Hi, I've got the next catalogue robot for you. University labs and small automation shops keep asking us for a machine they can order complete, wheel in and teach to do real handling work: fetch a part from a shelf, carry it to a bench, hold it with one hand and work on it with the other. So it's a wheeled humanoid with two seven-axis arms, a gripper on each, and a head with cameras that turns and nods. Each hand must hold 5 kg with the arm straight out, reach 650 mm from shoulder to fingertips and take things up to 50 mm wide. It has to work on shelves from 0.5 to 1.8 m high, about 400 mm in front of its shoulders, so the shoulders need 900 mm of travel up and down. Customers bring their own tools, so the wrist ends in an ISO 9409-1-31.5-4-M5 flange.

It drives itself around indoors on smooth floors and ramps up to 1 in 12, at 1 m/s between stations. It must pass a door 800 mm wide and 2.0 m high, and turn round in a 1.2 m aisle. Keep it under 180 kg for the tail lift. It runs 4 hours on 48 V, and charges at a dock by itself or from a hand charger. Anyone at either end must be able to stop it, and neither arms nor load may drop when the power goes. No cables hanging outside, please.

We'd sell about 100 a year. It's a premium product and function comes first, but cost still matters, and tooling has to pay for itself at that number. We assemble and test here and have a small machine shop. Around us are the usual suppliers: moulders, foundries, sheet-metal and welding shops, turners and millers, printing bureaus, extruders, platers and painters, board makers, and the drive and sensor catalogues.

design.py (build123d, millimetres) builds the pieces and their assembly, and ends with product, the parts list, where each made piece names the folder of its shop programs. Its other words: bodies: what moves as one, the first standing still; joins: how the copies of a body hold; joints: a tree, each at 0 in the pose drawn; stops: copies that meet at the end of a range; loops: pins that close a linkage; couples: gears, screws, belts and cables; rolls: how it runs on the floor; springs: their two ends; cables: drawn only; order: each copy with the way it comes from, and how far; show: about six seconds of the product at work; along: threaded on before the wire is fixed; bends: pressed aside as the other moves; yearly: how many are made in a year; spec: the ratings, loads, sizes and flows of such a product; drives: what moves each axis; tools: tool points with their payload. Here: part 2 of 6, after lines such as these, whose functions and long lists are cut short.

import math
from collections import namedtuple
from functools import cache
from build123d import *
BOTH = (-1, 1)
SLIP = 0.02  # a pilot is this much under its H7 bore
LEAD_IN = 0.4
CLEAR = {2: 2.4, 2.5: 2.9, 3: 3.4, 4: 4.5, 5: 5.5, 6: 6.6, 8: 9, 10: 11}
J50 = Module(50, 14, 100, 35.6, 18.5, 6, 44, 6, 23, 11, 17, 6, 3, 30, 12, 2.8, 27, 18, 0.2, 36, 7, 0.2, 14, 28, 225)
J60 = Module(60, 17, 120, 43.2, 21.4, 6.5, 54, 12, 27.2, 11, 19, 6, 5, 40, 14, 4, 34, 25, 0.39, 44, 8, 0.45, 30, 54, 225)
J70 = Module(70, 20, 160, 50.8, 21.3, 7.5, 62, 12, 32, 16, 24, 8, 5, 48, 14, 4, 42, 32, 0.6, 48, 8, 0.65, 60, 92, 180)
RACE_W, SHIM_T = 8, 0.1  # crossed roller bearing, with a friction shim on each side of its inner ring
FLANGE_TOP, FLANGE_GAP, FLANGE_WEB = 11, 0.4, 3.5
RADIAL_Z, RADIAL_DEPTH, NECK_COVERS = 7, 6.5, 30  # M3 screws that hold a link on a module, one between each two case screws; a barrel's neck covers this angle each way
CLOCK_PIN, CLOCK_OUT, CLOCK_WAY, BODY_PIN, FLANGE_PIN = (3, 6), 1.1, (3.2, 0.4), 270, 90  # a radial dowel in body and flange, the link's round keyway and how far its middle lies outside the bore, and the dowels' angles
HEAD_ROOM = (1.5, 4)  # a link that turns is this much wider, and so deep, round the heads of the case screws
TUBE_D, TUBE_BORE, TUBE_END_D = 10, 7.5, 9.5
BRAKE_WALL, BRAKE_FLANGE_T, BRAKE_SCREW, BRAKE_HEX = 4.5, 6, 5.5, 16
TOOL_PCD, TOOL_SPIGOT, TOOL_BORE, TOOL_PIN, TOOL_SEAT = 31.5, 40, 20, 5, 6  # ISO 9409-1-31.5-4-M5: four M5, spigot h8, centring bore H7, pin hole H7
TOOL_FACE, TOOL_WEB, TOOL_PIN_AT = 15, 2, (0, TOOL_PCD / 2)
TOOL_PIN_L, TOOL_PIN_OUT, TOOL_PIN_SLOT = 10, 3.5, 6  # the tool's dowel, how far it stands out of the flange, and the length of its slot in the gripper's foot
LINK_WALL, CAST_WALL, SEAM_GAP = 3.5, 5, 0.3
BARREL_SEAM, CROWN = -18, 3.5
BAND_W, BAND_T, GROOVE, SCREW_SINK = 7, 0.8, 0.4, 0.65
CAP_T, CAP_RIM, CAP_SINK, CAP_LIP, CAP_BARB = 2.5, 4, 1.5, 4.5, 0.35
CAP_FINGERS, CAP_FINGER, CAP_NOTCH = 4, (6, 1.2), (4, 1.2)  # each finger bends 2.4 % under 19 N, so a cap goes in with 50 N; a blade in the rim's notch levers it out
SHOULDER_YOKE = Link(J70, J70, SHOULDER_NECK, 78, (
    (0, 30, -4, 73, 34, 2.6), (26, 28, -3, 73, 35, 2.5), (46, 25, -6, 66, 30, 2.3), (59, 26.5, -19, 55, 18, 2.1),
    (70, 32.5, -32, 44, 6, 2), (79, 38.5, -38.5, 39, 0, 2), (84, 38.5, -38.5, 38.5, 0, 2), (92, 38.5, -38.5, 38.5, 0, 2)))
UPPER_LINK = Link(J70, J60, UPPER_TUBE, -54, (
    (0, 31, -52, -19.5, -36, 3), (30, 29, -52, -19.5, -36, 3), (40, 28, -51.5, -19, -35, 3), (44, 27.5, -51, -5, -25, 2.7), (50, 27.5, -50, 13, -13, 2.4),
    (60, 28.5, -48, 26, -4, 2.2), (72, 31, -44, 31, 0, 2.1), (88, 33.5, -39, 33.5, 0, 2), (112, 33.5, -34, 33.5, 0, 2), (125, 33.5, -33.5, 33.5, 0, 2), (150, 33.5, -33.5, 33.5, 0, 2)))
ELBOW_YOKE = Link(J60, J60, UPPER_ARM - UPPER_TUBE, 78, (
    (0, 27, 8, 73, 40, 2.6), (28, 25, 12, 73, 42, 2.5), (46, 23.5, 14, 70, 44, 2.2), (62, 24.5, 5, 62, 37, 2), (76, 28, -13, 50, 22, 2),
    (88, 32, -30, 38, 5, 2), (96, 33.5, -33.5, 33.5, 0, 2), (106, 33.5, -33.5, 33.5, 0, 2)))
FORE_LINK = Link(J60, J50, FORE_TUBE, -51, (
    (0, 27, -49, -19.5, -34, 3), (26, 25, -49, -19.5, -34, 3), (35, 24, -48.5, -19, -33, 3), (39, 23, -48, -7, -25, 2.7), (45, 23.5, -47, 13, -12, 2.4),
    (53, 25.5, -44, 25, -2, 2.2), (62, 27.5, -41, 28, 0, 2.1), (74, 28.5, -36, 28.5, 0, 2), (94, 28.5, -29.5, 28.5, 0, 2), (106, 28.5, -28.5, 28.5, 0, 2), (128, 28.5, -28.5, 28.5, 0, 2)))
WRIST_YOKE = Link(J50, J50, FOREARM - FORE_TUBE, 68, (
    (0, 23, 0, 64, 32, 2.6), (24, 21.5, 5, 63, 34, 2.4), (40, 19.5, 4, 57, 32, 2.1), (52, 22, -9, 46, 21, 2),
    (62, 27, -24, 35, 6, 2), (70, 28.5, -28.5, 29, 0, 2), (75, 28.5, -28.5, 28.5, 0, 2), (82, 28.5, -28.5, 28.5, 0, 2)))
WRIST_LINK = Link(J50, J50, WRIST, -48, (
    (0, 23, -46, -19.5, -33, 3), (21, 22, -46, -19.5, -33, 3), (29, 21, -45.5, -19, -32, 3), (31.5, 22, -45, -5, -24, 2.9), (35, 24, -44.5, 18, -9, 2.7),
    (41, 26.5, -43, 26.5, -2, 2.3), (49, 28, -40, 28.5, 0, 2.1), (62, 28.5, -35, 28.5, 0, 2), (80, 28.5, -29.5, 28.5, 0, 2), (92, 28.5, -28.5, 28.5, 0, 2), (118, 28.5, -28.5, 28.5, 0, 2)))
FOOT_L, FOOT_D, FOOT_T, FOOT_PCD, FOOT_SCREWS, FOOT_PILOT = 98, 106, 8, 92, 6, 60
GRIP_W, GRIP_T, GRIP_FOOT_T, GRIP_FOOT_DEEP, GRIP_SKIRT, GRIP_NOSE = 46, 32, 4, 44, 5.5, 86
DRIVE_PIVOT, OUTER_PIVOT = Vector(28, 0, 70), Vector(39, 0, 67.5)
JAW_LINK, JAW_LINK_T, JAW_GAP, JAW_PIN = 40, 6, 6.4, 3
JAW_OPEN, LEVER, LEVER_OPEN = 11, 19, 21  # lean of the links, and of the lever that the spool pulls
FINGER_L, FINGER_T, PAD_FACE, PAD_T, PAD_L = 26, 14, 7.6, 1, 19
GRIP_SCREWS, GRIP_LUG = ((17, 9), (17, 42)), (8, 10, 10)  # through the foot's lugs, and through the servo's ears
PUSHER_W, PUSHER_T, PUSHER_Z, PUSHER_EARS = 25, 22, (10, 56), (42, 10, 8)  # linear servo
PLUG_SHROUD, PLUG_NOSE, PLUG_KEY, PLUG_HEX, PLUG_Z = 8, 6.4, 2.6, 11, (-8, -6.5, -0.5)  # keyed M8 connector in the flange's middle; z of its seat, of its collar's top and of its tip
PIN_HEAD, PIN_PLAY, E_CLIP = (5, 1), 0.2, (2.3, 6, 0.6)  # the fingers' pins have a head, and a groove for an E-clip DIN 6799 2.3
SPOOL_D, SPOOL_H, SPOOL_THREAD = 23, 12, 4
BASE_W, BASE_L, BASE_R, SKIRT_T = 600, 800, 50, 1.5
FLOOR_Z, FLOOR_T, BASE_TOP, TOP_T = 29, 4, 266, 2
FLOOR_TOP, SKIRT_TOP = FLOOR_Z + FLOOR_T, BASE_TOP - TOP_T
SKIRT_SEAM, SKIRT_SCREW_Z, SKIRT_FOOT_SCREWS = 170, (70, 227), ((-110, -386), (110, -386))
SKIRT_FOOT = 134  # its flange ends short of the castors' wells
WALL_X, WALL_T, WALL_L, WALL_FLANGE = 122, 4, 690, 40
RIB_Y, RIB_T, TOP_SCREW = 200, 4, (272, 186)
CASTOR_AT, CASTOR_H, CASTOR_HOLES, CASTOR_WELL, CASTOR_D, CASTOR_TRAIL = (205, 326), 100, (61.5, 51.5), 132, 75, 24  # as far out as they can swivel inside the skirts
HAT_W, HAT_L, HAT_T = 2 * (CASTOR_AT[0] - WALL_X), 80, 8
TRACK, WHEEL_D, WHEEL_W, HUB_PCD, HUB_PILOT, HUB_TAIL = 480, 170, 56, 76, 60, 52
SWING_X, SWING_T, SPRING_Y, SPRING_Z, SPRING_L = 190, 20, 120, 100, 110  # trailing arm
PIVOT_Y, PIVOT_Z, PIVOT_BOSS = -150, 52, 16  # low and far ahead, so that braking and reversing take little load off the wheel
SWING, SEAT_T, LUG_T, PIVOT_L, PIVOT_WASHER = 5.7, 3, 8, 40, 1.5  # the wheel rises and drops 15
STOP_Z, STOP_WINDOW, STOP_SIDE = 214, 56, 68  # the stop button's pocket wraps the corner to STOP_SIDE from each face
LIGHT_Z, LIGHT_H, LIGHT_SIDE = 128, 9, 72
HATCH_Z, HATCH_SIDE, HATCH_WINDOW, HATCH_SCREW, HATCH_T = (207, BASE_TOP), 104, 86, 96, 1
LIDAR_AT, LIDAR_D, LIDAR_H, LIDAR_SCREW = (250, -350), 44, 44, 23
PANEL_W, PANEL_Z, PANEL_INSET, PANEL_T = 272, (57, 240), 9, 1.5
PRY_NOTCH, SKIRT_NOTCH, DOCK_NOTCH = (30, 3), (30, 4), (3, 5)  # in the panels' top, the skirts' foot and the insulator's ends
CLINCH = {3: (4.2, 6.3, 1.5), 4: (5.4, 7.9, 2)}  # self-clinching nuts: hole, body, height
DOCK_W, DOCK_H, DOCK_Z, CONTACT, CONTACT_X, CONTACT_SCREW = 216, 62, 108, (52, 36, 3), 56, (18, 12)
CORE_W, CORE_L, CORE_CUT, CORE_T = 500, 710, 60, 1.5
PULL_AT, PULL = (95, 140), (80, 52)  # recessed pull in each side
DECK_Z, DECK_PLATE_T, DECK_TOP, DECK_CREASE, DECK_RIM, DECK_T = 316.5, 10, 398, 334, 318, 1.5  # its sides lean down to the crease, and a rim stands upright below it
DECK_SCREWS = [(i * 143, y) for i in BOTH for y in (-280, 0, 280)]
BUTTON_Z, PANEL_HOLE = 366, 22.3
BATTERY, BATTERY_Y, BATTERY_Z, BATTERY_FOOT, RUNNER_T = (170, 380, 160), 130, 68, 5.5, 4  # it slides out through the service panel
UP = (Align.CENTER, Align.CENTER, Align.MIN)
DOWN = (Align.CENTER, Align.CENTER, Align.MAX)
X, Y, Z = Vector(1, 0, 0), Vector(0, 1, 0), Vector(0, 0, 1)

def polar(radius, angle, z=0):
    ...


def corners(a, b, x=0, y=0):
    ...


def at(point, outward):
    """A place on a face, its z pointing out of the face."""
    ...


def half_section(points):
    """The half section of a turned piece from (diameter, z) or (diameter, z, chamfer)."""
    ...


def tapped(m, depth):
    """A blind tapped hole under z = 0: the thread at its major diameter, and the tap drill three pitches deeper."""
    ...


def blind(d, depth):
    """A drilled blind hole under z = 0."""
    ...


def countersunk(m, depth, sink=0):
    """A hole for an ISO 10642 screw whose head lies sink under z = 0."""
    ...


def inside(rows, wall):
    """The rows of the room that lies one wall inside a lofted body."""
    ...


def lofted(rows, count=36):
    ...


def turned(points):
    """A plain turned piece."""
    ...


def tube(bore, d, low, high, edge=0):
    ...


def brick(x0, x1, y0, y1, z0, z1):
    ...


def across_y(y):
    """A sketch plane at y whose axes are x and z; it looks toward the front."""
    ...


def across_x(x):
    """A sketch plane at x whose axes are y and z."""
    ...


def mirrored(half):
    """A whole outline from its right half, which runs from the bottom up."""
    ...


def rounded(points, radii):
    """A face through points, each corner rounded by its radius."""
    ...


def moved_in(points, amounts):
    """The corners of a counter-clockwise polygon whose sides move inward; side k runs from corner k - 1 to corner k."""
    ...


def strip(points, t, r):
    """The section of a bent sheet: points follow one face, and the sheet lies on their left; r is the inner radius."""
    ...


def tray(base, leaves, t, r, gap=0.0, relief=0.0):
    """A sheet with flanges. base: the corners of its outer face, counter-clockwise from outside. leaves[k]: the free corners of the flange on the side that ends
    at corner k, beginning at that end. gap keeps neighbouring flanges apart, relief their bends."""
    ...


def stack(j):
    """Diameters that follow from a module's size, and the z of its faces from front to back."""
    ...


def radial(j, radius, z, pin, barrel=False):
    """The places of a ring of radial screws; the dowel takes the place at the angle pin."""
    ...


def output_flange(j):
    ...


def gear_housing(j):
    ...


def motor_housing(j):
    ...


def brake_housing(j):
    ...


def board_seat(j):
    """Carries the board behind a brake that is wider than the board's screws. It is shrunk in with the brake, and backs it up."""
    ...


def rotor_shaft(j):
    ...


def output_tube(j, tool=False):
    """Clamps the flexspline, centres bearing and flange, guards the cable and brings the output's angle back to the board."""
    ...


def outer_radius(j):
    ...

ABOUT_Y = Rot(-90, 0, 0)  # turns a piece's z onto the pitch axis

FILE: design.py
PITCH_SEAT = Pos(0, BARREL_SEAM, 0) * Rot(90, 0, 0)  # where a pitch module lies in its two links


def tube_end(link):
    return link.length + RACE_W / 2 if link is WRIST_LINK else link.length - SEAM_GAP


def barrel(link, wall=0.0, past=0.0):
    """The link's half of the pitch barrel, or the room in it; past lengthens it at the seam."""
    r = outer_radius(link.pitch) - wall * (1 if link.end > 0 else 1.4)
    with BuildPart() as part:
        if link.end > 0:
            with BuildSketch() as half:
                with BuildLine():
                    Polyline((r, link.end - wall - CROWN), (r, BARREL_SEAM + SEAM_GAP - past), (0, BARREL_SEAM + SEAM_GAP - past), (0, link.end - wall))
                    TangentArc((0, link.end - wall), (r, link.end - wall - CROWN), tangent=(1, 0))
                make_face()
                fillet(half.vertices().group_by(Axis.X)[-1].sort_by(Axis.Y)[-1], 0.4 * link.pitch.d - 8 - 0.8 * wall)
            revolve(axis=Axis.Y)
        else:
            with Locations(ABOUT_Y * Pos(0, 0, link.end + 1.2 * wall)):
                Cylinder(r, BARREL_SEAM - SEAM_GAP - link.end - 1.2 * wall + past, align=UP)
            fillet(part.edges().sort_by(Axis.Y)[0], 3)
    return part.part


def neck(link, wall=0.0, past=0.0):
    """The body that flows from the barrel into the round tube, or the room in it."""
    rows = [*link.rows[:-1], (tube_end(link) + past, *link.rows[-1][1:])]
    return lofted(inside(rows, wall) if wall else rows)


def housing_bore(j):
    """Steps (diameter, depth from the seam) of the bore that takes a module's body."""
    s = stack(j)
    return [(j.d, BRAKE_FLANGE_T - s.case_end), (s.brake_case_d + 1.5, 2 - s.board), (s.brake_case_d - 1, 4.2 - s.board)]


def flange_bore(j):
    return [(j.d + HEAD_ROOM[0], HEAD_ROOM[1]), (j.d, FLANGE_TOP)]


def bores(link):
    """The steps of the barrel's bore and of the tube's bore. A yoke takes a module's body in its barrel and a flange in its tube; the other links the reverse."""
    if link.end > 0:
        return housing_bore(link.pitch), flange_bore(link.roll)
    return [*flange_bore(link.pitch), (link.pitch.d - 4, BARREL_SEAM - link.end - CAP_SINK - CAP_LIP)], housing_bore(link.roll)


def stepped(steps, mouth):
    """The room of a stepped bore that opens at z = mouth, with its lead-in."""
    points, top = [(0, mouth + 1), (steps[0][0] + 2 * LEAD_IN + 2, mouth + 1)], mouth - LEAD_IN
    for d, depth in steps:
        points, top = points + [(d, top), (d, -depth)], -depth
    return Solid.revolve(half_section(points + [(0, top)]), 360, Axis.Z)


def barrel_mouth(link):
    """The barrel's seam, z pointing out of this link."""
    return PITCH_SEAT if link.end > 0 else PITCH_SEAT * Rot(0, 180, 0)


def tube_pin(link):
    return FLANGE_PIN if link.end > 0 else BODY_PIN


def link_screws(link):
    """The places of the radial screws' heads, in barrel and tube. A barrel has its keyway toward the neck."""
    return ([barrel_mouth(link) * p for p in radial(link.pitch, outer_radius(link.pitch) - SCREW_SINK, -RADIAL_Z, FLANGE_PIN, True)],
            radial(link.roll, outer_radius(link.roll) - SCREW_SINK, link.length - RADIAL_Z, tube_pin(link)))


KEYWAY_DEEP = RADIAL_Z + CLOCK_PIN[0] / 2 + 0.5


def clock_way(j, pin, mouth):
    """The top of the keyway in a bore that opens at z = mouth."""
    return Pos(polar(j.d / 2 + CLOCK_WAY[1], pin, mouth))


def link_keyways(link):
    """The top and the length of the keyway in barrel and tube."""
    return [(barrel_mouth(link) * clock_way(link.pitch, FLANGE_PIN, -SEAM_GAP), KEYWAY_DEEP - SEAM_GAP),
            (clock_way(link.roll, tube_pin(link), tube_end(link)), KEYWAY_DEEP + tube_end(link) - link.length)]


def head_seat():
    """The sunk countersink of a radial screw; z = 0 is the top of its head."""
    return Pos(0, 0, SCREW_SINK + 1) * countersunk(3, 7, SCREW_SINK + 1)


def arm_link(link):
    barrel_bore, tube_bore = bores(link)
    r = outer_radius(link.roll)
    with BuildPart() as part:
        add(barrel(link))
        add(neck(link))
        add(barrel(link, CAST_WALL, 2).fuse(neck(link, CAST_WALL, 2)), mode=Mode.SUBTRACT)
        with Locations(barrel_mouth(link)):
            add(stepped(barrel_bore, -SEAM_GAP), mode=Mode.SUBTRACT)
        with Locations((0, 0, link.length)):
            add(stepped(tube_bore, tube_end(link) - link.length), mode=Mode.SUBTRACT)
        for top, length in link_keyways(link):
            add(top * blind(CLOCK_WAY[0], length), mode=Mode.SUBTRACT)
        with Locations((0, 0, link.length - RADIAL_Z)):  # groove of the rubber band
            add(tube(2 * (r - GROOVE), 2 * r + 4, -BAND_W / 2, BAND_W / 2), mode=Mode.SUBTRACT)
        if link.end < 0:
            with Locations(Pos(0, link.end + CAP_SINK, 0) * Rot(90, 0, 0)):  # seat of the cap
                Cylinder((link.pitch.d - CAP_RIM + 0.4) / 2, 5, align=UP, mode=Mode.SUBTRACT)
                Cylinder(link.pitch.d / 2 - 4, 2 * CAP_LIP + 3, mode=Mode.SUBTRACT)
        with Locations(*(p for ring in link_screws(link) for p in ring)):
            add(head_seat(), mode=Mode.SUBTRACT)
    return part.part


def cap_section(j):
    """z = 0 is the seat; the barb snaps behind the link's lip, and its back slopes so that it comes out whole."""
    skirt, crest = j.d - 8.1, j.d - 8 + 2 * CAP_BARB
    bore, tip = skirt - 2 * CAP_FINGER[1], -CAP_LIP - 2.5
    return [(0, CAP_T), (j.d - CAP_RIM, CAP_T, 0.8), (j.d - CAP_RIM, 0), (skirt, 0), (skirt, -CAP_LIP), (crest, -CAP_LIP - (crest - skirt) / 2), (crest, -CAP_LIP - 0.8),
            (skirt - 0.6, tip), (bore, tip), (bore, 0), (0, 0)]


CAP_GAP_W = 6


def cap_gaps(j):
    """The radius of the gaps between the fingers, and the angle at which each begins and that it spans."""
    radius, pitch = (j.d - 9) / 2, 360 / CAP_FINGERS
    span = pitch - math.degrees((CAP_FINGER[0] + CAP_GAP_W) / radius)
    return radius, [(k * pitch - span / 2, span) for k in range(CAP_FINGERS)]


def cap_notches(j):
    """The middle and the height of the notch through the rim, and of the step under it."""
    rim = (j.d - CAP_RIM) / 2
    return [(rim + CAP_NOTCH[0] / 2 - CAP_NOTCH[1], CAP_T), (rim - CAP_NOTCH[1], CAP_NOTCH[1])]


def joint_cap(j):
    radius, gaps = cap_gaps(j)
    with BuildPart() as part:
        revolve(half_section(cap_section(j)), Axis.Z)
        with BuildSketch():
            for start, span in gaps:
                SlotArc(Edge.make_three_point_arc(*(polar(radius, start + span * k / 2) for k in range(3))), CAP_GAP_W)
        extrude(amount=-2 * CAP_LIP, mode=Mode.SUBTRACT)
        for x, height in cap_notches(j):
            with Locations((x, 0)):
                Cylinder(CAP_NOTCH[0] / 2, height, align=UP, mode=Mode.SUBTRACT)
    return part.part


def band(j):
    return tube(2 * (outer_radius(j) - GROOVE), 2 * (outer_radius(j) - GROOVE + BAND_T), -BAND_W / 2 + 0.1, BAND_W / 2 - 0.1)


def arm_foot_section():
    d, back = 2 * outer_radius(J70), -FOOT_L
    groove = [(d, -RADIAL_Z + BAND_W / 2), (d - 2 * GROOVE, -RADIAL_Z + BAND_W / 2), (d - 2 * GROOVE, -RADIAL_Z - BAND_W / 2), (d, -RADIAL_Z - BAND_W / 2)]
    depth = housing_bore(J70)[0][1]
    return [(J70.d, -SEAM_GAP, LEAD_IN), (d, -SEAM_GAP, 0.3), *groove, (d, back + FOOT_T), (FOOT_D, back + FOOT_T, 0.5), (FOOT_D, back, 0.5), (FOOT_PILOT - SLIP, back), (FOOT_PILOT - SLIP, back - 3, 0.5),
            (FOOT_PILOT - 8, back - 3, 0.5), (FOOT_PILOT - 8, back + FOOT_T), (J70.d - 4, back + FOOT_T + 8), (J70.d - 4, -depth), (J70.d, -depth)]


FOOT_RADIAL, FOOT_KEYWAY = radial(J70, outer_radius(J70) - SCREW_SINK, -RADIAL_Z, BODY_PIN), (clock_way(J70, BODY_PIN, -SEAM_GAP), KEYWAY_DEEP - SEAM_GAP)


def make_arm_foot():
    with BuildPart() as part:
        revolve(half_section(arm_foot_section()), Axis.Z)
        with Locations(Plane.XY.offset(FOOT_T - FOOT_L)), PolarLocations(FOOT_PCD / 2, FOOT_SCREWS):
            Hole(CLEAR[6] / 2, FOOT_T)
        add(FOOT_KEYWAY[0] * blind(CLOCK_WAY[0], FOOT_KEYWAY[1]), mode=Mode.SUBTRACT)
        with Locations(*FOOT_RADIAL):
            add(head_seat(), mode=Mode.SUBTRACT)
    return part.part


def make_shoulder_yoke():
    return arm_link(SHOULDER_YOKE)


def make_upper_arm():
    return arm_link(UPPER_LINK)


def make_elbow_yoke():
    return arm_link(ELBOW_YOKE)


def make_forearm():
    return arm_link(FORE_LINK)


def make_wrist_yoke():
    return arm_link(WRIST_YOKE)


def make_wrist():
    return arm_link(WRIST_LINK)


def make_output_flange_50():
    return output_flange(J50)


def make_output_flange_60():
    return output_flange(J60)


def make_output_flange_70():
    return output_flange(J70)


def make_gear_housing_50():
    return gear_housing(J50)


def make_gear_housing_60():
    return gear_housing(J60)


def make_gear_housing_70():
    return gear_housing(J70)


def make_motor_housing_50():
    return motor_housing(J50)


def make_motor_housing_60():
    return motor_housing(J60)


def make_motor_housing_70():
    return motor_housing(J70)


def make_brake_housing_50():
    return brake_housing(J50)


def make_brake_housing_60():
    return brake_housing(J60)


def make_brake_housing_70():
    return brake_housing(J70)


def make_board_seat_60():
    return board_seat(J60)


def make_board_seat_70():
    return board_seat(J70)


def make_rotor_shaft_50():
    return rotor_shaft(J50)


def make_rotor_shaft_60():
    return rotor_shaft(J60)


def make_rotor_shaft_70():
    return rotor_shaft(J70)


def make_output_tube_50():
    return output_tube(J50)


def make_output_tube_60():
    return output_tube(J60)


def make_output_tube_70():
    return output_tube(J70)


def make_tool_output_tube():
    return output_tube(J50, True)


def make_joint_cap_50():
    return joint_cap(J50)


def make_joint_cap_60():
    return joint_cap(J60)


def make_joint_cap_70():
    return joint_cap(J70)


def make_joint_band_50():
    return band(J50)


def make_joint_band_60():
    return band(J60)


def make_joint_band_70():
    return band(J70)


# ================================================================ gripper
SPOOL_Z = DRIVE_PIVOT.Z + LEVER * math.sin(math.radians(LEVER_OPEN))
JAW_SHUT = math.degrees(math.asin((PAD_FACE - DRIVE_PIVOT.X) / JAW_LINK))
GRIP_STROKE = SPOOL_Z - DRIVE_PIVOT.Z - LEVER * math.sin(math.radians(LEVER_OPEN - JAW_OPEN + JAW_SHUT))
GRIP_OVERRUN = 0.3
KNUCKLE = OUTER_PIVOT - DRIVE_PIVOT


def make_gripper_foot():
    """Its skirt centres it on the tool flange's spigot. The flange's dowel only clocks it, in a slot that points at the middle."""
    with BuildPart() as part:
        with BuildSketch(Plane.XY.offset(-GRIP_SKIRT)):
            RectangleRounded(GRIP_W, GRIP_FOOT_DEEP, 6)
        extrude(amount=GRIP_SKIRT + GRIP_FOOT_T)
        Cylinder(TOOL_SPIGOT / 2, GRIP_SKIRT, align=DOWN, mode=Mode.SUBTRACT)
        with BuildSketch(Plane.XY.offset(GRIP_FOOT_T)), GridLocations(2 * GRIP_SCREWS[0][0], 1, 2, 1):
            RectangleRounded(GRIP_LUG[0], GRIP_LUG[1] - 0.1, 2.5)
        extrude(amount=GRIP_LUG[2])
        with BuildSketch(), Locations(TOOL_PIN_AT):
            SlotOverall(TOOL_PIN_SLOT, TOOL_PIN + SLIP, rotation=90)
        extrude(amount=GRIP_FOOT_T, mode=Mode.SUBTRACT)
        with Locations((0, 0, GRIP_FOOT_T)):
            Hole(PLUG_SHROUD / 2 + 0.5)
            with PolarLocations(TOOL_PCD / 2, 4, 45):
                add(countersunk(5, GRIP_FOOT_T), mode=Mode.SUBTRACT)
        with Locations(*(at((i * GRIP_SCREWS[0][0], 0, GRIP_SCREWS[0][1]), Y) for i in BOTH)):
            Hole(CLEAR[4] / 2)
    return part.part


def make_gripper_half():
    """Both halves are this piece: each screw passes one half on its +x side and threads into the other."""
    half, side, (ears_w, ears_h, ears_t), ears_z = GRIP_T / 2, GRIP_W / 2, PUSHER_EARS, GRIP_SCREWS[1][1]
    outline = mirrored([(side, GRIP_FOOT_T, 0), (side, 52, 12), (46, 63, 5), (44, 74, 6), (17, GRIP_NOSE, 50)])
    pockets = ((JAW_GAP / 2, 57, 110, 120, 3),  # links
               (GRIP_LUG[1] / 2, -10, GRIP_FOOT_T + GRIP_LUG[2] + 2.5, 2 * GRIP_SCREWS[0][0] + GRIP_LUG[0] + 0.2, 2.2),
               (ears_t / 2, ears_z - ears_h / 2 - 0.05, ears_z + ears_h / 2 + 0.05, ears_w + 0.2, 2.2),
               (PUSHER_T / 2 + 0.1, -10, 66, PUSHER_W + 0.2, 2.2),
               (SPOOL_D / 2 + 0.5, PUSHER_Z[1], SPOOL_Z + SPOOL_H / 2 + GRIP_OVERRUN, SPOOL_D + 5, 2.2))
    with BuildPart() as part:
        extrude(Plane.XZ * rounded(outline, [p[2] for p in outline]), half, dir=-Y)
        for depth, low, high, width, r in pockets:
            with BuildSketch(Plane.XZ), Locations((0, (low + high) / 2)):
                RectangleRounded(width, high - low, r)
            extrude(amount=depth, mode=Mode.SUBTRACT)
        with Locations(*(at((i * p.X, -JAW_GAP / 2, p.Z), Y) for p in (DRIVE_PIVOT, OUTER_PIVOT) for i in BOTH)):
            Cylinder(JAW_PIN / 2, 8, align=DOWN, mode=Mode.SUBTRACT)
        with Locations(*(at((x, -half, z), -Y) for x, z in GRIP_SCREWS)):
            CounterBoreHole(CLEAR[4] / 2, 3.75, 4.5, half)
        with Locations(*(at((-x, -half, z), -Y) for x, z in GRIP_SCREWS)):
            Hole(4 / 2, half)
    return part.part


def jaw_link(lever):
    """Drawn upright about its lower pin; the lever's round tip runs in the spool's groove."""
    tip = polar(LEVER, 180 - LEVER_OPEN + JAW_OPEN)
    with BuildPart() as part:
        with BuildSketch(Plane.XZ) as outline:
            with Locations((0, JAW_LINK / 2)):
                SlotCenterToCenter(JAW_LINK, 7, rotation=90)
            if lever:
                Polygon((0, -3.2), (0, 3.2), tuple(tip + Y * 1.7)[:2], tuple(tip - Y * 1.7)[:2], align=None)
                with Locations(tip):
                    Circle(3)
                fillet([v for v in outline.vertices() if v.X < -3.4 and -4 < v.Y < 8 and abs(v.X + 3.5) < 0.01 or (v.center() - tip).length < 3.01 and v.X > tip.X + 1 and abs(v.Y - tip.Y) > 0.5], 2.2)
            with Locations((0, 0), (0, JAW_LINK)):
                Circle((JAW_PIN + 0.1) / 2, mode=Mode.SUBTRACT)
        extrude(amount=JAW_LINK_T / 2, both=True)
    return part.part


def make_drive_link():
    return jaw_link(True)


def make_outer_link():
    return jaw_link(False)


FINGER_FORK = 4.2  # the fork's floor above the inner pin


def make_finger():
    face = PAD_T - PAD_FACE
    outline = [(face, -3, 3), (KNUCKLE.X + 4.5, KNUCKLE.Z - 5.5, 4), (KNUCKLE.X + 4.5, KNUCKLE.Z + 8.5, 3), (2.5, 8, 3.5), (2, FINGER_L, 2.5), (face, FINGER_L, 0)]
    with BuildPart() as part:
        extrude(Plane.XZ * rounded(outline, [p[2] for p in outline]), FINGER_T / 2, both=True)
        add(brick(-20, 30, -JAW_GAP / 2, JAW_GAP / 2, -20, FINGER_FORK), mode=Mode.SUBTRACT)
        with Locations(at((0, 0, 0), Y), at(KNUCKLE, Y)):
            Hole(JAW_PIN / 2)
    return part.part


def make_finger_pin():
    """z = 0 is the underside of its head."""
    d, (head, height), groove = JAW_PIN - SLIP, PIN_HEAD, FINGER_T + PIN_PLAY
    end = groove + E_CLIP[2] + 0.05
    return turned([(0, -height), (head, -height, 0.3), (head, 0), (d, 0), (d, groove), (E_CLIP[0], groove), (E_CLIP[0], end), (d, end), (d, end + 1, 0.3), (0, end + 1)])


def make_finger_pin_clip():
    groove, outside, t = E_CLIP
    with BuildPart() as part:
        with BuildSketch():
            Circle(outside / 2)
            Circle(groove / 2, mode=Mode.SUBTRACT)
            Rectangle(outside, 0.8 * groove, align=(Align.MIN, Align.CENTER), mode=Mode.SUBTRACT)
        extrude(amount=t)
    return part.part


def make_finger_pad():
    with BuildPart() as part:
        with BuildSketch():
            RectangleRounded(PAD_L, FINGER_T, 1)
        extrude(amount=PAD_T)
    return part.part


def spool_section():
    h = SPOOL_H / 2
    return [(0, -h), (SPOOL_D, -h, 0.3), (SPOOL_D, -3.05), (10, -3.05), (10, 3.05), (SPOOL_D, 3.05), (SPOOL_D, h, 0.3), (0, h)]


def make_gripper_spool():
    with BuildPart() as part:
        revolve(half_section(spool_section()), Axis.Z)
        Hole(SPOOL_THREAD / 2)
    return part.part


SOCKET_TAIL = PLUG_Z[0] - 8


def plug_nose(play, low, high):
    """The socket's nose with its key flat, or the room for it in the plug."""
    with BuildPart() as part:
        with BuildSketch(Plane.XY.offset(low)):
            Circle(PLUG_NOSE / 2 + play)
            with Locations((0, PLUG_KEY + play)):
                Rectangle(PLUG_NOSE, PLUG_NOSE, align=(Align.CENTER, Align.MIN), mode=Mode.SUBTRACT)
        extrude(amount=high - low)
    return part.part

def make_linear_servo_case():
    """Its two ears lie in closed pockets of the halves, with the halves' screws through them: they take both pull and push."""
    (x, z), mouth = GRIP_SCREWS[1], PLUG_Z[1] + 0.3
    with BuildPart() as part:
        with BuildSketch(Plane.XY.offset(PUSHER_Z[0])):
            RectangleRounded(PUSHER_W, PUSHER_T, 1.5)
        extrude(amount=PUSHER_Z[1] - PUSHER_Z[0])
        with BuildSketch(Plane.XZ), Locations((0, z)):
            RectangleRounded(*PUSHER_EARS[:2], 2.5)
        extrude(amount=PUSHER_EARS[2] / 2, both=True)
        with Locations(*(at((i * x, 0, z), Y) for i in BOTH)):
            Hole(4.2 / 2)
        with Locations((0, 0, PUSHER_Z[1])):
            Hole(3.05, 26)
        add(turned([(0, PUSHER_Z[0]), (PLUG_SHROUD, PUSHER_Z[0]), (PLUG_SHROUD, mouth), (PLUG_SHROUD - 0.4, mouth), (2 * PLUG_KEY, mouth + 1.2), (0, mouth + 1.2)]))  # its plug, with a lead-in
        add(plug_nose(0.05, mouth, PLUG_Z[2]), mode=Mode.SUBTRACT)
    return part.part


def make_tool_socket():
    """It stays in the wrist's output tube, under the flange's face; its hexagon lies between the heads of the flange's six screws, which clock it."""
    seat, collar, tip = PLUG_Z
    with BuildPart() as part:
        add(turned([(0, seat), (TUBE_BORE + 0.2, seat), (TUBE_BORE + 0.2, SOCKET_TAIL, 0.5), (0, SOCKET_TAIL)]))
        with BuildSketch(Plane.XY.offset(seat)):
            RegularPolygon(PLUG_HEX / 2, 6, major_radius=False, rotation=30)
        extrude(amount=collar - seat)
        add(plug_nose(0, collar, tip))
    return part.part


ROD_TIP = SPOOL_Z - SPOOL_H / 2 + 9


def make_linear_servo_rod():
    shoulder = SPOOL_Z - SPOOL_H / 2
    return turned([(0, PUSHER_Z[1] - 10), (6, PUSHER_Z[1] - 10), (6, shoulder), (SPOOL_THREAD, shoulder), (SPOOL_THREAD, ROD_TIP, 0.4), (0, ROD_TIP)])


# ================================================================ bought electrical units, each on a foot with two screws
Unit = namedtuple("Unit", "name size place grams finish fins")
DECK_FACE = DECK_Z + DECK_PLATE_T
UNITS = {
    "Main contactor": Unit("DC contactor 48 V 100 A, two poles, 24 V coil", (60, 50, 70), Pos(-55, -125, FLOOR_TOP), 450, "black plastic", 0),
    "Fuse block": Unit("fuse block 58 V: 60 A main fuse, 7.5 A for the logic supply, and 15 A with a blocking diode each for dock and socket", (70, 50, 36), Pos(55, -338, FLOOR_TOP), 180, "black plastic", 0),
    "Drive fuse block": Unit("fuse block 58 V: 15 A for each wheel and for the lift, 25 A for the arm supply", (70, 50, 36), Pos(-55, -338, FLOOR_TOP), 140, "black plastic", 0),
    "Safety relay": Unit("two-channel safety relay 24 V 2 W, with instant contacts and contacts delayed by 1.5 s", (70, 90, 24), Pos(-55, -245, FLOOR_TOP), 190, "yellow plastic", 0),
    "Base controller": Unit("navigation controller with inertial unit, 24 V 15 W", (76, 120, 42), Pos(58, -245, FLOOR_TOP), 600, "blue anodised aluminium", 6),
    "Arm supply": Unit("DC-DC converter 48 V to 36 V, 800 W", (190, 100, 46), Pos(0, -290, DECK_Z) * Rot(180, 0, 0), 1300, "aluminium", 14),
    "Lift driver": Unit("servo driver 48 V 30 A peak, CAN, brake output, force limit, stop input", (96, 64, 36), Pos(-66, 50, DECK_FACE), 380, "black anodised aluminium", 8),
    "Logic supply": Unit("DC-DC converter 48 V to 24 V and 12 V, 240 W, with remote on/off input", (96, 64, 32), Pos(66, 50, DECK_FACE), 420, "aluminium", 8),
    "Computer": Unit("embedded AI computer 64 GB, 12 V 60 W, with fan and wireless", (104, 104, 68), Pos(-64, 230, DECK_FACE), 1100, "dark grey anodised aluminium", 9),
    "Ethernet switch": Unit("Ethernet switch, 8 ports, 12 V 4 W", (96, 70, 28), Pos(66, 240, DECK_FACE), 260, "black paint", 0),
    "Brake supply": Unit("DC back-up supply 24 V 3 A with its own 0.8 Ah NiMH pack and charger, and three fused outputs, each switched by a contact", (110, 56, 30), Pos(222, 130, DECK_FACE) * Rot(0, 0, 90), 340, "grey plastic", 0),
    "Arm controller": Unit("arm controller, Ethernet to CAN with 120 ohm terminator, 36 V 8 W, with slow 10 A fuse, 39 V brake chopper, stop input and brake release input", (96, 56, 30), None, 280, "aluminium", 6),
    "Wheel driver": Unit("servo driver 48 V 20 A peak, CAN, brake output with release input, stop input", (110, 72, 32), None, 380, "black anodised aluminium", 8),
    "USB hub": Unit("USB 3 hub, 12 V 10 W, with a data port for bus servos", (60, 36, 18), None, 70, "black plastic", 0),
    "Neck supply": Unit("DC-DC converter 36 V to 12 V, 75 W, current-limited", (50, 30, 18), None, 70, "black anodised aluminium", 0),
    "Chest terminal block": Unit("terminal block 36 V 20 A, a supply pair and a CAN pair for each arm", (60, 30, 20), None, 60, "grey plastic", 0)}
FLOOR_UNITS = ("Main contactor", "Fuse block", "Drive fuse block", "Safety relay", "Base controller")  # the fuses stand right behind the dock panel
CONTROLLER_AT = [Pos(i * 66, 130, DECK_FACE) for i in BOTH]
WHEEL_DRIVER_Z, NECK_SUPPLY_Z, HUB_Z, TERMINAL_Z, UNIT_FOOT = 208, 1540, 1600, 1690, 3
FAN_AT, FAN_D, FAN_HOLES = (0, 314), 57, 50  # inside the core wall: air comes in by the skirts' slots, rises through the fan, and leaves by the hood


def unit_holes(piece):
    return [(i * (UNITS[piece].size[0] / 2 + 5), 0) for i in BOTH]


def socket_on(piece, column, row):
    """The mouth of one of a unit's six keyed sockets, z pointing out of it. Where there is no room above, they lie in its sides."""
    length, width, height = UNITS[piece].size
    if piece in ("Arm supply", "Wheel driver", "USB hub", "Chest terminal block"):
        return at((column * length / 3.4, row * (width / 2 + 4), 10), Y * row)
    return Pos(column * length / 3.4, row * (width / 2 - 7), height + 6)


def unit(piece):
    (length, width, height), fins = UNITS[piece].size, UNITS[piece].fins
    with BuildPart() as part:
        Box(length, width, height, align=UP)
        fillet(part.edges().filter_by(Axis.Z), 3)
        Box(length + 20, 0.6 * width, UNIT_FOOT, align=UP)
        with Locations(*unit_holes(piece)):
            Hole(CLEAR[4] / 2)
        if fins:
            with Locations((0, 0, height)), GridLocations(length / (fins + 1), 1, fins, 1):
                Box(0.55 * length / (fins + 1), width - 28, 6, align=DOWN, mode=Mode.SUBTRACT)
        with Locations(*(socket_on(piece, column, row) for column in (-1, 0, 1) for row in BOTH)):
            Box(11, 11, 8, align=DOWN)
    return part.part


def holes_under(*pieces):
    return [tuple((UNITS[p].place * Pos(x, y)).position)[:2] for p in pieces for x, y in unit_holes(p)]


BATTERY_HOLES = corners(120, BATTERY[1] + 20, 0, BATTERY_Y)


def make_battery():
    with BuildPart() as part:
        Box(*BATTERY, align=UP)
        fillet(part.edges().filter_by(Axis.Y), 6)
        with BuildSketch():  # its foot: two slots in front, two holes behind
            Rectangle(150, BATTERY[1] + 40)
            with Locations(*((x, y - BATTERY_Y - 8) for x, y in BATTERY_HOLES[::2])):
                SlotCenterToCenter(16, STUD_D + 1, rotation=90, mode=Mode.SUBTRACT)
            with Locations(*((x, y - BATTERY_Y) for x, y in BATTERY_HOLES[1::2])):
                Circle(CLEAR[4] / 2, mode=Mode.SUBTRACT)
        extrude(amount=BATTERY_FOOT)
        with Locations((0, BATTERY[1] / 2, 120)), GridLocations(60, 1, 2, 1):  # breaker and keyed socket, right behind the service panel
            Box(36, 24, 18)
    return part.part


def make_battery_runner():
    """Drawn about its two holes."""
    with BuildPart() as part:
        extrude(Plane.XZ * strip([(16, FLOOR_TOP), (16, BATTERY_Z), (-8, BATTERY_Z)], RUNNER_T, RUNNER_T), BATTERY[1] / 2 + 22, both=True)
        with GridLocations(1, BATTERY[1] + 20, 1, 2):
            Hole(4 / 2)
    return part.part


STUD_D, STUD_H = 7, 8


def battery_stud_section():
    under = BATTERY_FOOT + 0.3
    return [(CLEAR[4], 0), (STUD_D, 0, 0.2), (STUD_D, under), (13, under, 0.8), (13, STUD_H, 0.3), (CLEAR[4], STUD_H)]


def make_battery_stud():
    return turned(battery_stud_section())


def make_fan():
    with BuildPart() as part:
        with BuildSketch():
            RectangleRounded(60, 60, 4)
            Circle(FAN_D / 2, mode=Mode.SUBTRACT)
            with GridLocations(FAN_HOLES, FAN_HOLES, 2, 2):
                Circle(CLEAR[4] / 2, mode=Mode.SUBTRACT)
        extrude(amount=25)
        Cylinder(14, 24, align=UP)
        with PolarLocations(0, 2):
            Box(58, 3, 2, align=UP)
        with Locations((0, 0, 13)), PolarLocations(20, 7):
            Box(14, 17, 1.2, rotation=(50, 0, 0))
    return part.part


# ================================================================ chassis
CASTORS = corners(2 * CASTOR_AT[0], 2 * CASTOR_AT[1])
AXLE_Z = WHEEL_D / 2
SKIRT_X, SKIRT_Y = BASE_W / 2, BASE_L / 2


def make_chassis_floor():
    with BuildPart() as part:
        with BuildSketch():
            RectangleRounded(BASE_W - 2, BASE_L - 2, BASE_R - 1)
            with Locations(*CASTORS):
                Circle(CASTOR_WELL / 2, mode=Mode.SUBTRACT)
            with GridLocations(BASE_W, 1, 2, 1):  # open to the side, so that a wheel slides out
                RectangleRounded(BASE_W - 2 * SWING_X + SWING_T + 16, WHEEL_D - 4, 10, mode=Mode.SUBTRACT)
            with Locations((0, BATTERY_Y)):
                RectangleRounded(110, BATTERY[1] - 20, 20, mode=Mode.SUBTRACT)
        extrude(amount=FLOOR_T)
        with Locations(*holes_under(*FLOOR_UNITS), *((x, i * y) for x, y in SKIRT_FOOT_SCREWS for i in BOTH)):
            Hole(4 / 2)
    return part.part


def make_chassis_wall():
    with BuildPart() as part:
        extrude(Plane.XZ * strip([(WALL_X + WALL_FLANGE, DECK_Z), (WALL_X - WALL_T, DECK_Z), (WALL_X - WALL_T, FLOOR_TOP)], WALL_T, WALL_T), WALL_L / 2, both=True)
        with BuildSketch(across_x(WALL_X)):
            with Locations((0, 100)):
                RectangleRounded(150, 80, 20)
            with Locations((0, 278)):
                RectangleRounded(150, 36, 12)
            with Locations((0, 215)), GridLocations(544, 1, 2, 1):
                RectangleRounded(94, 130, 20)
            with Locations((0, 125)), GridLocations(280, 1, 2, 1):
                RectangleRounded(76, 130, 20)
        extrude(amount=-WALL_T, mode=Mode.SUBTRACT)
        with Locations(*((x, y, DECK_Z) for x, y in DECK_SCREWS if x > 0)):
            Hole(CLEAR[8] / 2, WALL_T)
        with Locations(*(at((WALL_X, y, WHEEL_DRIVER_Z), X) for y, _ in unit_holes("Wheel driver"))):
            Hole(4 / 2, WALL_T)
    return part.part


RIB_H, RIB_MIDDLE = SKIRT_TOP - FLOOR_TOP, (SKIRT_TOP + FLOOR_TOP) / 2


def make_chassis_rib():
    """Drawn about its middle height, with its web on y = 0; turned over, it serves the other corners."""
    x0, x1, h, wide = WALL_X, SKIRT_X - SKIRT_T, RIB_H / 2, 2 * (RIB_Y - SKIRT_SEAM)
    with BuildPart() as part:
        add(tray([(x0, 0, -h), (x0, 0, h), (x1, 0, h), (x1, 0, -h)],
                 {2: [(x1, -28, h), (x0, -28, h)], 3: [(x1, -wide, -h), (x1, -wide, h)], 0: [(x0, -28, -h), (x1, -28, -h)]}, RIB_T, RIB_T, 2 * RIB_T))
        with BuildSketch(Plane.XZ), Locations(((x0 + x1) / 2, 0)):
            RectangleRounded(110, 160, 20)
        extrude(amount=RIB_T, mode=Mode.SUBTRACT)
        with Locations(*(at((x1, SKIRT_SEAM - RIB_Y + i * 15, z - RIB_MIDDLE), X) for i in BOTH for z in SKIRT_SCREW_Z),
                       *(at((TOP_SCREW[0], TOP_SCREW[1] - RIB_Y, i * h), Z * i) for i in BOTH)):
            Cylinder(4 / 2, RIB_T, align=DOWN, mode=Mode.SUBTRACT)
        with Locations(*(at((x1, -PIVOT_Y - RIB_Y, i * (RIB_MIDDLE - PIVOT_Z)), X) for i in BOTH)):  # for the key of the pivot screw
            Hole(12 / 2, RIB_T)
    return part.part


def make_castor_bridge():
    top, half = CASTOR_H + HAT_T, HAT_W / 2
    with BuildPart() as part:
        extrude(Plane.XZ * strip([(half, FLOOR_TOP), (half, top), (-half, top), (-half, FLOOR_TOP)], HAT_T, 1.5 * HAT_T), HAT_L / 2, both=True)
        with Locations(*corners(*CASTOR_HOLES[::-1])):
            Hole(8 / 2)
    return part.part


def make_pivot_lug():
    outline = [(-20, FLOOR_TOP), (20, FLOOR_TOP), (15, PIVOT_Z + PIVOT_BOSS), (-15, PIVOT_Z + PIVOT_BOSS)]
    with BuildPart() as part:
        extrude(Plane.YZ * rounded(outline, (0, 0, 12, 12)), LUG_T / 2, both=True)
        with Locations(at((0, 0, PIVOT_Z), X)):
            Hole(12.2 / 2)
    return part.part


BRACKET_Z, BRACKET_T, PLUG_D, PLUG_PCD, PLUG_T = SPRING_Z + SPRING_L + 2 * SEAT_T, 4, 41, 53, 4
LUG_SPAN = PIVOT_L - PIVOT_WASHER


def make_spring_bracket():
    """z = 0 is its underside, x = 0 the spring's axis."""
    with BuildPart() as part:
        extrude(across_x(WALL_X - SWING_X) * strip([(-42, 36), (-42, 0), (42, 0), (42, 36)], BRACKET_T, BRACKET_T), SWING_X - WALL_X + 34, dir=X)
        Hole((PLUG_D + 0.5) / 2)
        with PolarLocations(PLUG_PCD / 2, 4, 45):
            Hole(4 / 2)
    return part.part


SWING_COS, SWING_SIN = math.cos(math.radians(SWING)), math.sin(math.radians(SWING))
TOE_Y, TIP_D = SPRING_Y + 14, 20
TOE_Z = round(PIVOT_Z + (FLOOR_TOP - PIVOT_Z + (TOE_Y - PIVOT_Y) * SWING_SIN) / SWING_COS, 1)  # the toe meets the floor plate at the bottom of the travel
SEAT_H = round((BRACKET_Z - PIVOT_Z - (SPRING_Y + TIP_D / 2 - PIVOT_Y) * SWING_SIN - (SPRING_Z - PIVOT_Z) * SWING_COS) / (1 + SWING_COS), 1)  # the two seats meet at the top


def make_swing_arm():
    nose, belly = PIVOT_Y - PIVOT_BOSS, AXLE_Z - 41
    outline = [(TOE_Y, TOE_Z, 0), (TOE_Y + 4, SPRING_Z, 2), (56, SPRING_Z, 12), (24, AXLE_Z + 48, 30), (-24, AXLE_Z + 48, 30), (-54, 104, 12), (nose, PIVOT_Z + PIVOT_BOSS - 3, 14),
               (nose, PIVOT_Z - PIVOT_BOSS, 14), (-85, belly, 30), (34, belly, 30), (58, 68, 12), (92, 68, 12), (TOE_Y - 20, TOE_Z, 3)]
    with BuildPart() as part:
        extrude(Plane.YZ * rounded(outline, [p[2] for p in outline]), SWING_T / 2, both=True)
        with Locations(at((0, PIVOT_Y, PIVOT_Z), X)):
            Hole(14 / 2)
        with Locations(at((0, 0, AXLE_Z), X)):
            Hole((HUB_PILOT + 0.3) / 2)
            with PolarLocations(HUB_PCD / 2, 4, 45):
                Hole(CLEAR[6] / 2)
        with Locations((0, SPRING_Y, SPRING_Z)):
            add(tapped(6, 14), mode=Mode.SUBTRACT)
    return part.part


def spring_seat_section():
    return [(0, 0), (44, 0, 0.5), (44, SEAT_T), (32.6, SEAT_T), (32.6, 9), (TIP_D, 26), (TIP_D, SEAT_H), (0, SEAT_H)]


def make_spring_seat():
    with BuildPart() as part:
        revolve(half_section(spring_seat_section()), Axis.Z)
        with Locations(at((0, 0, 0), -Z)):
            add(tapped(6, 14), mode=Mode.SUBTRACT)
    return part.part


def spring_cap_section():
    top = -BRACKET_T - PLUG_T
    return [(0, top), (64, top, 0.5), (64, -BRACKET_T), (PLUG_D, -BRACKET_T), (PLUG_D, SEAT_T, 0.5), *spring_seat_section()[3:]]


def make_spring_cap():
    """Presses the spring down through the bracket; its tip is the upper stop."""
    with BuildPart() as part:
        revolve(half_section(spring_cap_section()), Axis.Z)
        with PolarLocations(PLUG_PCD / 2, 4, 45):
            Hole(CLEAR[4] / 2)
    return part.part


SPRING_WIRE, SPRING_D, SPRING_COILS, SPRING_FREE = 3.4, 40, 10.5, 144  # 2.6 N/mm, 8.5 at the wheel, which bears on the floor with 210 N, and with 80 N in a dip of 15


def make_suspension_spring():
    return tube(SPRING_D - 2 * SPRING_WIRE, SPRING_D, 0, SPRING_L)


def make_seat_stud():
    return turned([(0, 0), (6, 0, 0.5), (6, -20, 0.5), (0, -20)])


def make_pivot_bush():
    return turned([(12.05, 1), (20, 1), (20, 0), (14, 0), (14, -8, 0.3), (12.05, -8)])


def make_pivot_screw():
    """z = 0 is the shoulder's end."""
    with BuildPart() as part:
        revolve(half_section([(0, PIVOT_L + 8), (18, PIVOT_L + 8, 0.7), (18, PIVOT_L), (11.3, PIVOT_L), (11.3, PIVOT_L - 2), (12, PIVOT_L - 2), (12, 0, 0.35), (7.9, 0), (7.9, -3), (10, -3), (10, -16, 0.9), (0, -16)]), Axis.Z)
        with BuildSketch(Plane.XY.offset(PIVOT_L + 8)):
            RegularPolygon(3, 6, major_radius=False)
        extrude(amount=-4.9, mode=Mode.SUBTRACT)
    return part.part


def make_pivot_nut_washer():
    return tube(10.5, 20, 0, 2)


def make_pivot_washer():
    return tube(12.2, 18, 0, PIVOT_WASHER)


def clinch_nut(m):
    hole, body, height = CLINCH[m]
    return turned([(m, -0.9), (hole, -0.9), (hole, 0), (body, 0), (body, height), (m, height)])


def make_panel_nut():
    return clinch_nut(3)


def nut(bore, flats, height):
    with BuildPart() as part:
        with BuildSketch():
            RegularPolygon(flats / 2, 6, major_radius=False)
            Circle(bore / 2, mode=Mode.SUBTRACT)
        extrude(amount=height)
    return part.part


def make_weld_nut():
    return nut(8, 14, 6.5)


def make_pivot_nut():
    return nut(10, 16, 8.4).fuse(tube(10, 15, 8.4, 11.4))


WHEEL_IN = TRACK / 2 - WHEEL_W / 2 - SWING_X - SWING_T / 2  # from the swing arm to the wheel


def make_hub_motor():
    """z = 0 is the face that bears on the swing arm; brake and encoder lie in the pilot behind it."""
    with BuildPart() as part:
        revolve(half_section([(0, -HUB_TAIL), (HUB_PILOT, -HUB_TAIL, 2), (HUB_PILOT, 0), (94, 0), (94, WHEEL_IN - 1), (118, WHEEL_IN - 1), (118, WHEEL_IN + 44), (0, WHEEL_IN + 44)]), Axis.Z)
        with PolarLocations(HUB_PCD / 2, 4, 45):
            Hole(6 / 2, 12)
    return part.part


def make_drive_wheel():
    a, b = WHEEL_IN, WHEEL_IN + WHEEL_W
    return turned([(118.2, a), (WHEEL_D, a, 5), (WHEEL_D, b, 5), (130, b), (124, b - 4), (50, b - 4), (46, b), (0, b), (0, a + 44.1), (118.2, a + 44.1)])


def make_castor_plate():
    with BuildPart() as part:
        with BuildSketch():
            RectangleRounded(67, 77, 6)
        extrude(amount=-2.5)
        with Locations(*corners(*CASTOR_HOLES[::-1])):
            Hole(8.2 / 2)
        add(turned([(0, -2.5), (36, -2.5), (46, -6.5), (10, -6.5), (10, -14.2), (15, -14.2), (10, -16.6), (0, -16.6)]))  # ball race and king pin
    return part.part


CASTOR_AXLE = Vector(0, CASTOR_TRAIL, CASTOR_D / 2 - CASTOR_H)


def make_castor_fork():
    side = [(-25, -11.5), (-25, -20), (CASTOR_TRAIL - 7, CASTOR_AXLE.Z - 11), (CASTOR_TRAIL + 12, CASTOR_AXLE.Z - 11), (25, -11.5)]
    with BuildPart() as part:
        extrude(Plane.XZ * strip([(18.5, -80), (18.5, -11.5), (-18.5, -11.5), (-18.5, -80)], 2.5, 3.5), 60, both=True)
        extrude(Plane.YZ * rounded(side, (0, 0, 8, 8, 0)), 30, both=True, mode=Mode.INTERSECT)
        add(turned([(0, -6.6), (46, -6.6), (50, -11.5), (0, -11.5)]))
        Hole(5.1, 20)
        with Locations(at(CASTOR_AXLE, X)):
            Cylinder(4, 37)
    return part.part


def make_castor_wheel():
    half = [(8.2, 15.8), (18, 15.8), (18, 6), (50, 6), (56, 12.5), (CASTOR_D, 12.5, 3)]
    return turned([*half, *((p[0], -p[1], *p[2:]) for p in half[::-1])])


# ================================================================ skirts and their fittings
def round_corner(side, inset, t):
    """The section of a sheet that wraps the front right corner to side from each face, its outer face inset from the skirt's."""
    x, y = SKIRT_X - inset, inset - SKIRT_Y
    return strip([(SKIRT_X - side, y), (x, y), (x, side - SKIRT_Y)], t, BASE_R - inset - t)


def round_corner_block(side, low, high, inset, t):
    return Solid.extrude(Pos(0, 0, low) * round_corner(side, inset, t), Z * (high - low))


LEFT_CORNER = Pos(SKIRT_Y - SKIRT_X, SKIRT_X - SKIRT_Y) * Rot(0, 0, -90)  # carries the front right corner onto the front left one
PANEL_H, PANEL_MIDDLE = PANEL_Z[1] - PANEL_Z[0], sum(PANEL_Z) / 2
PANEL_SCREWS = corners(PANEL_W - 2 * PANEL_INSET, PANEL_H - 2 * PANEL_INSET, 0, PANEL_MIDDLE)
SIDE_SKIRT_SCREWS = [(i * (SKIRT_SEAM - 15), z) for i in BOTH for z in SKIRT_SCREW_Z]


def hatch_screws(out):
    levels = (HATCH_Z[0] + 7, HATCH_Z[1] - 11)
    return [*(at((SKIRT_X - HATCH_SCREW, -SKIRT_Y - out, z), -Y) for z in levels), *(at((SKIRT_X + out, HATCH_SCREW - SKIRT_Y, z), X) for z in levels)]


def make_end_skirt():
    low, foot = FLOOR_TOP + 2 * SKIRT_T, SKIRT_FOOT
    outline = [(-SKIRT_X, -SKIRT_SEAM - 0.3), (-SKIRT_X, -SKIRT_Y), (SKIRT_X, -SKIRT_Y), (SKIRT_X, -SKIRT_SEAM - 0.3)]
    with BuildPart() as part:
        extrude(Pos(0, 0, FLOOR_TOP) * strip(outline, SKIRT_T, BASE_R - SKIRT_T), SKIRT_TOP - FLOOR_TOP, dir=Z)
        add(brick(-foot - 2, foot + 2, -SKIRT_Y, 5 - SKIRT_Y, FLOOR_TOP, low + 1.5), mode=Mode.SUBTRACT)
        extrude(Plane.YZ * strip([(-SKIRT_Y, low + 3), (-SKIRT_Y, FLOOR_TOP), (24 - SKIRT_Y, FLOOR_TOP)], SKIRT_T, SKIRT_T), foot, both=True)
        for place in (Pos(), LEFT_CORNER):
            add(place * round_corner_block(LIGHT_SIDE, LIGHT_Z - LIGHT_H / 2, LIGHT_Z + LIGHT_H / 2, -1, 4), mode=Mode.SUBTRACT)
        add(LEFT_CORNER * round_corner_block(STOP_SIDE, STOP_Z - STOP_WINDOW / 2, STOP_Z + STOP_WINDOW / 2, -1, 4), mode=Mode.SUBTRACT)
        add(round_corner_block(HATCH_WINDOW, HATCH_Z[0] + 6, BASE_TOP, -1, 4), mode=Mode.SUBTRACT)
        add(brick(-SKIRT_NOTCH[0] / 2, SKIRT_NOTCH[0] / 2, -SKIRT_Y, 5 - SKIRT_Y, FLOOR_TOP, FLOOR_TOP + SKIRT_NOTCH[1]), mode=Mode.SUBTRACT)
        with BuildSketch(across_y(-SKIRT_Y)), Locations((0, PANEL_MIDDLE)):
            RectangleRounded(PANEL_W - 34, PANEL_H - 18, 8)
        extrude(amount=-SKIRT_T, mode=Mode.SUBTRACT)
        with Locations(*(at((x, -SKIRT_Y, z), -Y) for x, z in PANEL_SCREWS), *hatch_screws(0)):
            Hole(CLINCH[3][0] / 2, 3)
        with Locations(*(at((i * SKIRT_X, -SKIRT_SEAM - 15, z), X) for i in BOTH for z in SKIRT_SCREW_Z), *((x, y, FLOOR_TOP) for x, y in SKIRT_FOOT_SCREWS)):
            Hole(CLEAR[4] / 2, 3)
    return part.part


def make_side_skirt():
    with BuildPart() as part:
        with BuildSketch(Plane.YZ):
            with Locations((0, RIB_MIDDLE)):
                Rectangle(2 * SKIRT_SEAM - 0.6, RIB_H)
            with Locations(*SIDE_SKIRT_SCREWS):
                Circle(CLEAR[4] / 2, mode=Mode.SUBTRACT)
            with Locations(PULL_AT):
                RectangleRounded(*PULL, 5, mode=Mode.SUBTRACT)
            with Locations((0, 215)), GridLocations(76, 11, 3, 4):
                SlotOverall(64, 4, mode=Mode.SUBTRACT)
        extrude(amount=SKIRT_T / 2, both=True)
    return part.part


def make_recessed_pull():
    with BuildPart() as part:
        with BuildSketch():
            RectangleRounded(PULL[0] + 8, PULL[1] + 8, 8)
        extrude(amount=1.5)
        with BuildSketch():
            RectangleRounded(PULL[0] - 0.3, PULL[1] - 0.3, 5)
        extrude(amount=-16)
        with BuildSketch(Plane.XY.offset(1.5)):
            RectangleRounded(PULL[0] - 4, PULL[1] - 4, 3)
        extrude(amount=-15.5, mode=Mode.SUBTRACT)
    return part.part


def make_lidar_hatch():
    with BuildPart() as part:
        add(round_corner_block(HATCH_SIDE, *HATCH_Z, -HATCH_T, HATCH_T))
        with Locations(*hatch_screws(0)):
            Hole(CLEAR[3] / 2, 3)
    return part.part


LIDAR_FEET = [(i * LIDAR_SCREW, i * LIDAR_SCREW) for i in BOTH]


def lidar_corner(grown=0.0):
    """The corner of the base's top that comes away with a lidar: all that lies outside the core wall and over the skirt's window."""
    x, y, cut = SKIRT_X - HATCH_WINDOW, HATCH_WINDOW - SKIRT_Y, CORE_W / 2 + CORE_L / 2 - CORE_CUT + 1.5
    return moved_in([(x, -SKIRT_Y), (SKIRT_X, -SKIRT_Y), (SKIRT_X, y), (cut + y, y), (x, x - cut)], [-grown] * 5)


def make_lidar_tray():
    """Welded to the hatch: with its four screws out, hatch, tray and lidar slide out over the corner."""
    with BuildPart() as part:
        with BuildSketch():
            add(rounded(lidar_corner(), (0, BASE_R, 0, 0, 0)))
            with Locations(LIDAR_AT):
                Circle(LIDAR_D / 2 + 3.5, mode=Mode.SUBTRACT)
                with Locations(*LIDAR_FEET):
                    Circle(CLINCH[3][0] / 2, mode=Mode.SUBTRACT)
        extrude(amount=TOP_T)
    return part.part


def make_corner_light():
    with BuildPart() as part:
        add(round_corner_block(LIGHT_SIDE - 0.3, LIGHT_Z - LIGHT_H / 2 + 0.3, LIGHT_Z + LIGHT_H / 2 - 0.3, -0.5, SKIRT_T + 1))
        add(round_corner_block(LIGHT_SIDE + 4, LIGHT_Z - LIGHT_H, LIGHT_Z + LIGHT_H, SKIRT_T, 4))
    return part.part


STOP_FACE = Plane(origin=(SKIRT_X - BASE_R + 2, BASE_R - SKIRT_Y - 2, STOP_Z), x_dir=(1, 1, 0), z_dir=(1, -1, 0))  # the face of the button's plate
STOP_WALL, STOP_PLATE, STOP_SCREWS, STOP_WAY = 4, (60, 52, 1.5), corners(42, 32), (31, 42)  # with four screws out, plate and button come out forward, the contacts through the pocket's floor
STOP_LAND = 2  # the pocket's side walls end in a square edge behind the skirt


def make_stop_pocket():
    wide, floor = STOP_SIDE * math.sqrt(2), STOP_FACE.offset(-STOP_PLATE[2])
    with BuildPart() as part:
        with BuildSketch(floor.offset(-STOP_WALL - 1)):
            Rectangle(wide + 2 * STOP_WALL, STOP_WINDOW + 2 * STOP_WALL)
        extrude(amount=70)
        add(round_corner_block(STOP_SIDE + 14, STOP_Z - STOP_WINDOW / 2 - 10, STOP_Z + STOP_WINDOW / 2 + 10, SKIRT_T, 2.5))
        add(round_corner_block(STOP_SIDE + 30, 100, 300, -60, 60 + SKIRT_T), mode=Mode.SUBTRACT)
        with BuildSketch(floor):
            Rectangle(wide, STOP_WINDOW)
        extrude(amount=70, mode=Mode.SUBTRACT)
        add(round_corner_block(STOP_SIDE + SKIRT_T + STOP_LAND, STOP_Z - STOP_WINDOW / 2, STOP_Z + STOP_WINDOW / 2, 0, SKIRT_T + STOP_WALL), mode=Mode.SUBTRACT)
        with BuildSketch(floor):
            RectangleRounded(*STOP_WAY, 2)
        extrude(amount=-10, mode=Mode.SUBTRACT)
        with Locations(floor), Locations(*STOP_SCREWS):
            Hole(2, 10)
    return part.part


def make_stop_plate():
    with BuildPart() as part:
        with BuildSketch():
            RectangleRounded(*STOP_PLATE[:2], 3)
            Circle(PANEL_HOLE / 2, mode=Mode.SUBTRACT)
            with Locations(*STOP_SCREWS):
                Circle(CLEAR[3] / 2, mode=Mode.SUBTRACT)
        extrude(amount=-STOP_PLATE[2])
    return part.part


def make_stop_button_body():
    return turned([(0, -20), (19, -20), (19, -13), (22, -13), (22, 0), (29.5, 0), (29.5, 11, 1), (0, 11)])


def make_stop_button_head():
    return turned([(0, 11), (24, 11), (24, 20), (40, 20, 1), (40, 34), (36, 38), (22, 39), (0, 39)])


def make_stop_button_nut():
    return tube(22, 29, 0, 6)


def make_stop_button_contacts():
    with BuildPart() as part:
        add(brick(-14, 14, -19, 19, -47, -14))
        with Locations((0, 0, -14)):
            Hole(9.5, 6)
    return part.part


def panel():
    with BuildSketch() as face:
        with Locations((0, PANEL_MIDDLE)):
            RectangleRounded(PANEL_W, PANEL_H, 4)
        with Locations(*PANEL_SCREWS):
            Circle(CLEAR[3] / 2, mode=Mode.SUBTRACT)
        with Locations((0, PANEL_Z[1])):
            RectangleRounded(PRY_NOTCH[0], 2 * PRY_NOTCH[1], 2, mode=Mode.SUBTRACT)
    return face.sketch


def make_dock_panel():
    with BuildPart() as part:
        with BuildSketch():
            add(panel())
            with Locations((0, DOCK_Z)):
                RectangleRounded(DOCK_W - 24, DOCK_H - 12, 8, mode=Mode.SUBTRACT)
        extrude(amount=PANEL_T)
    return part.part


def make_service_panel():
    with BuildPart() as part:
        with BuildSketch():
            add(panel())
            with Locations((0, PANEL_MIDDLE)), GridLocations(70, 12, 3, 6):
                SlotOverall(58, 4, mode=Mode.SUBTRACT)
        extrude(amount=PANEL_T)
    return part.part


DOCK_FLOOR, DOCK_BACK = -4, -8.8
SLEEVE, SLEEVE_WASHER, SPRING_WASHER_T = (8, 5), (12, 1), 1  # a brass sleeve, 0.2 longer than the plastic, carries each contact screw's load
CONTACT_SCREWS = [(-CONTACT_SCREW[0], CONTACT_SCREW[1]), (CONTACT_SCREW[0], -CONTACT_SCREW[1])]


def make_dock_insulator():
    """z = 0 lies on the dock panel."""
    with BuildPart() as part:
        with BuildSketch():
            RectangleRounded(DOCK_W, DOCK_H, 26)
            with GridLocations(DOCK_W, 1, 2, 1):
                Rectangle(2 * DOCK_NOTCH[0], DOCK_NOTCH[1], mode=Mode.SUBTRACT)
        extrude(amount=2)
        with BuildSketch():
            RectangleRounded(DOCK_W - 24.6, DOCK_H - 12.6, 8)
        extrude(amount=DOCK_BACK)
        with BuildSketch(Plane.XY.offset(DOCK_FLOOR)):
            RectangleRounded(DOCK_W - 34, DOCK_H - 18, 5)
        extrude(amount=10, mode=Mode.SUBTRACT)
        Hole(PANEL_HOLE / 2)
        with Locations(*((i * CONTACT_X + x, y) for i in BOTH for x, y in CONTACT_SCREWS)):
            Hole((SLEEVE[0] + 0.4) / 2)
    return part.part


def make_charge_contact():
    with BuildPart() as part:
        with BuildSketch():
            RectangleRounded(*CONTACT[:2], 2)
            with Locations(*CONTACT_SCREWS):
                Circle(CLEAR[4] / 2, mode=Mode.SUBTRACT)
        extrude(amount=CONTACT[2])
    return part.part


def make_contact_sleeve():
    return tube(4.3, SLEEVE[0], 0, SLEEVE[1])


def make_contact_washer():
    return tube(4.3, SLEEVE_WASHER[0], 0, SLEEVE_WASHER[1])
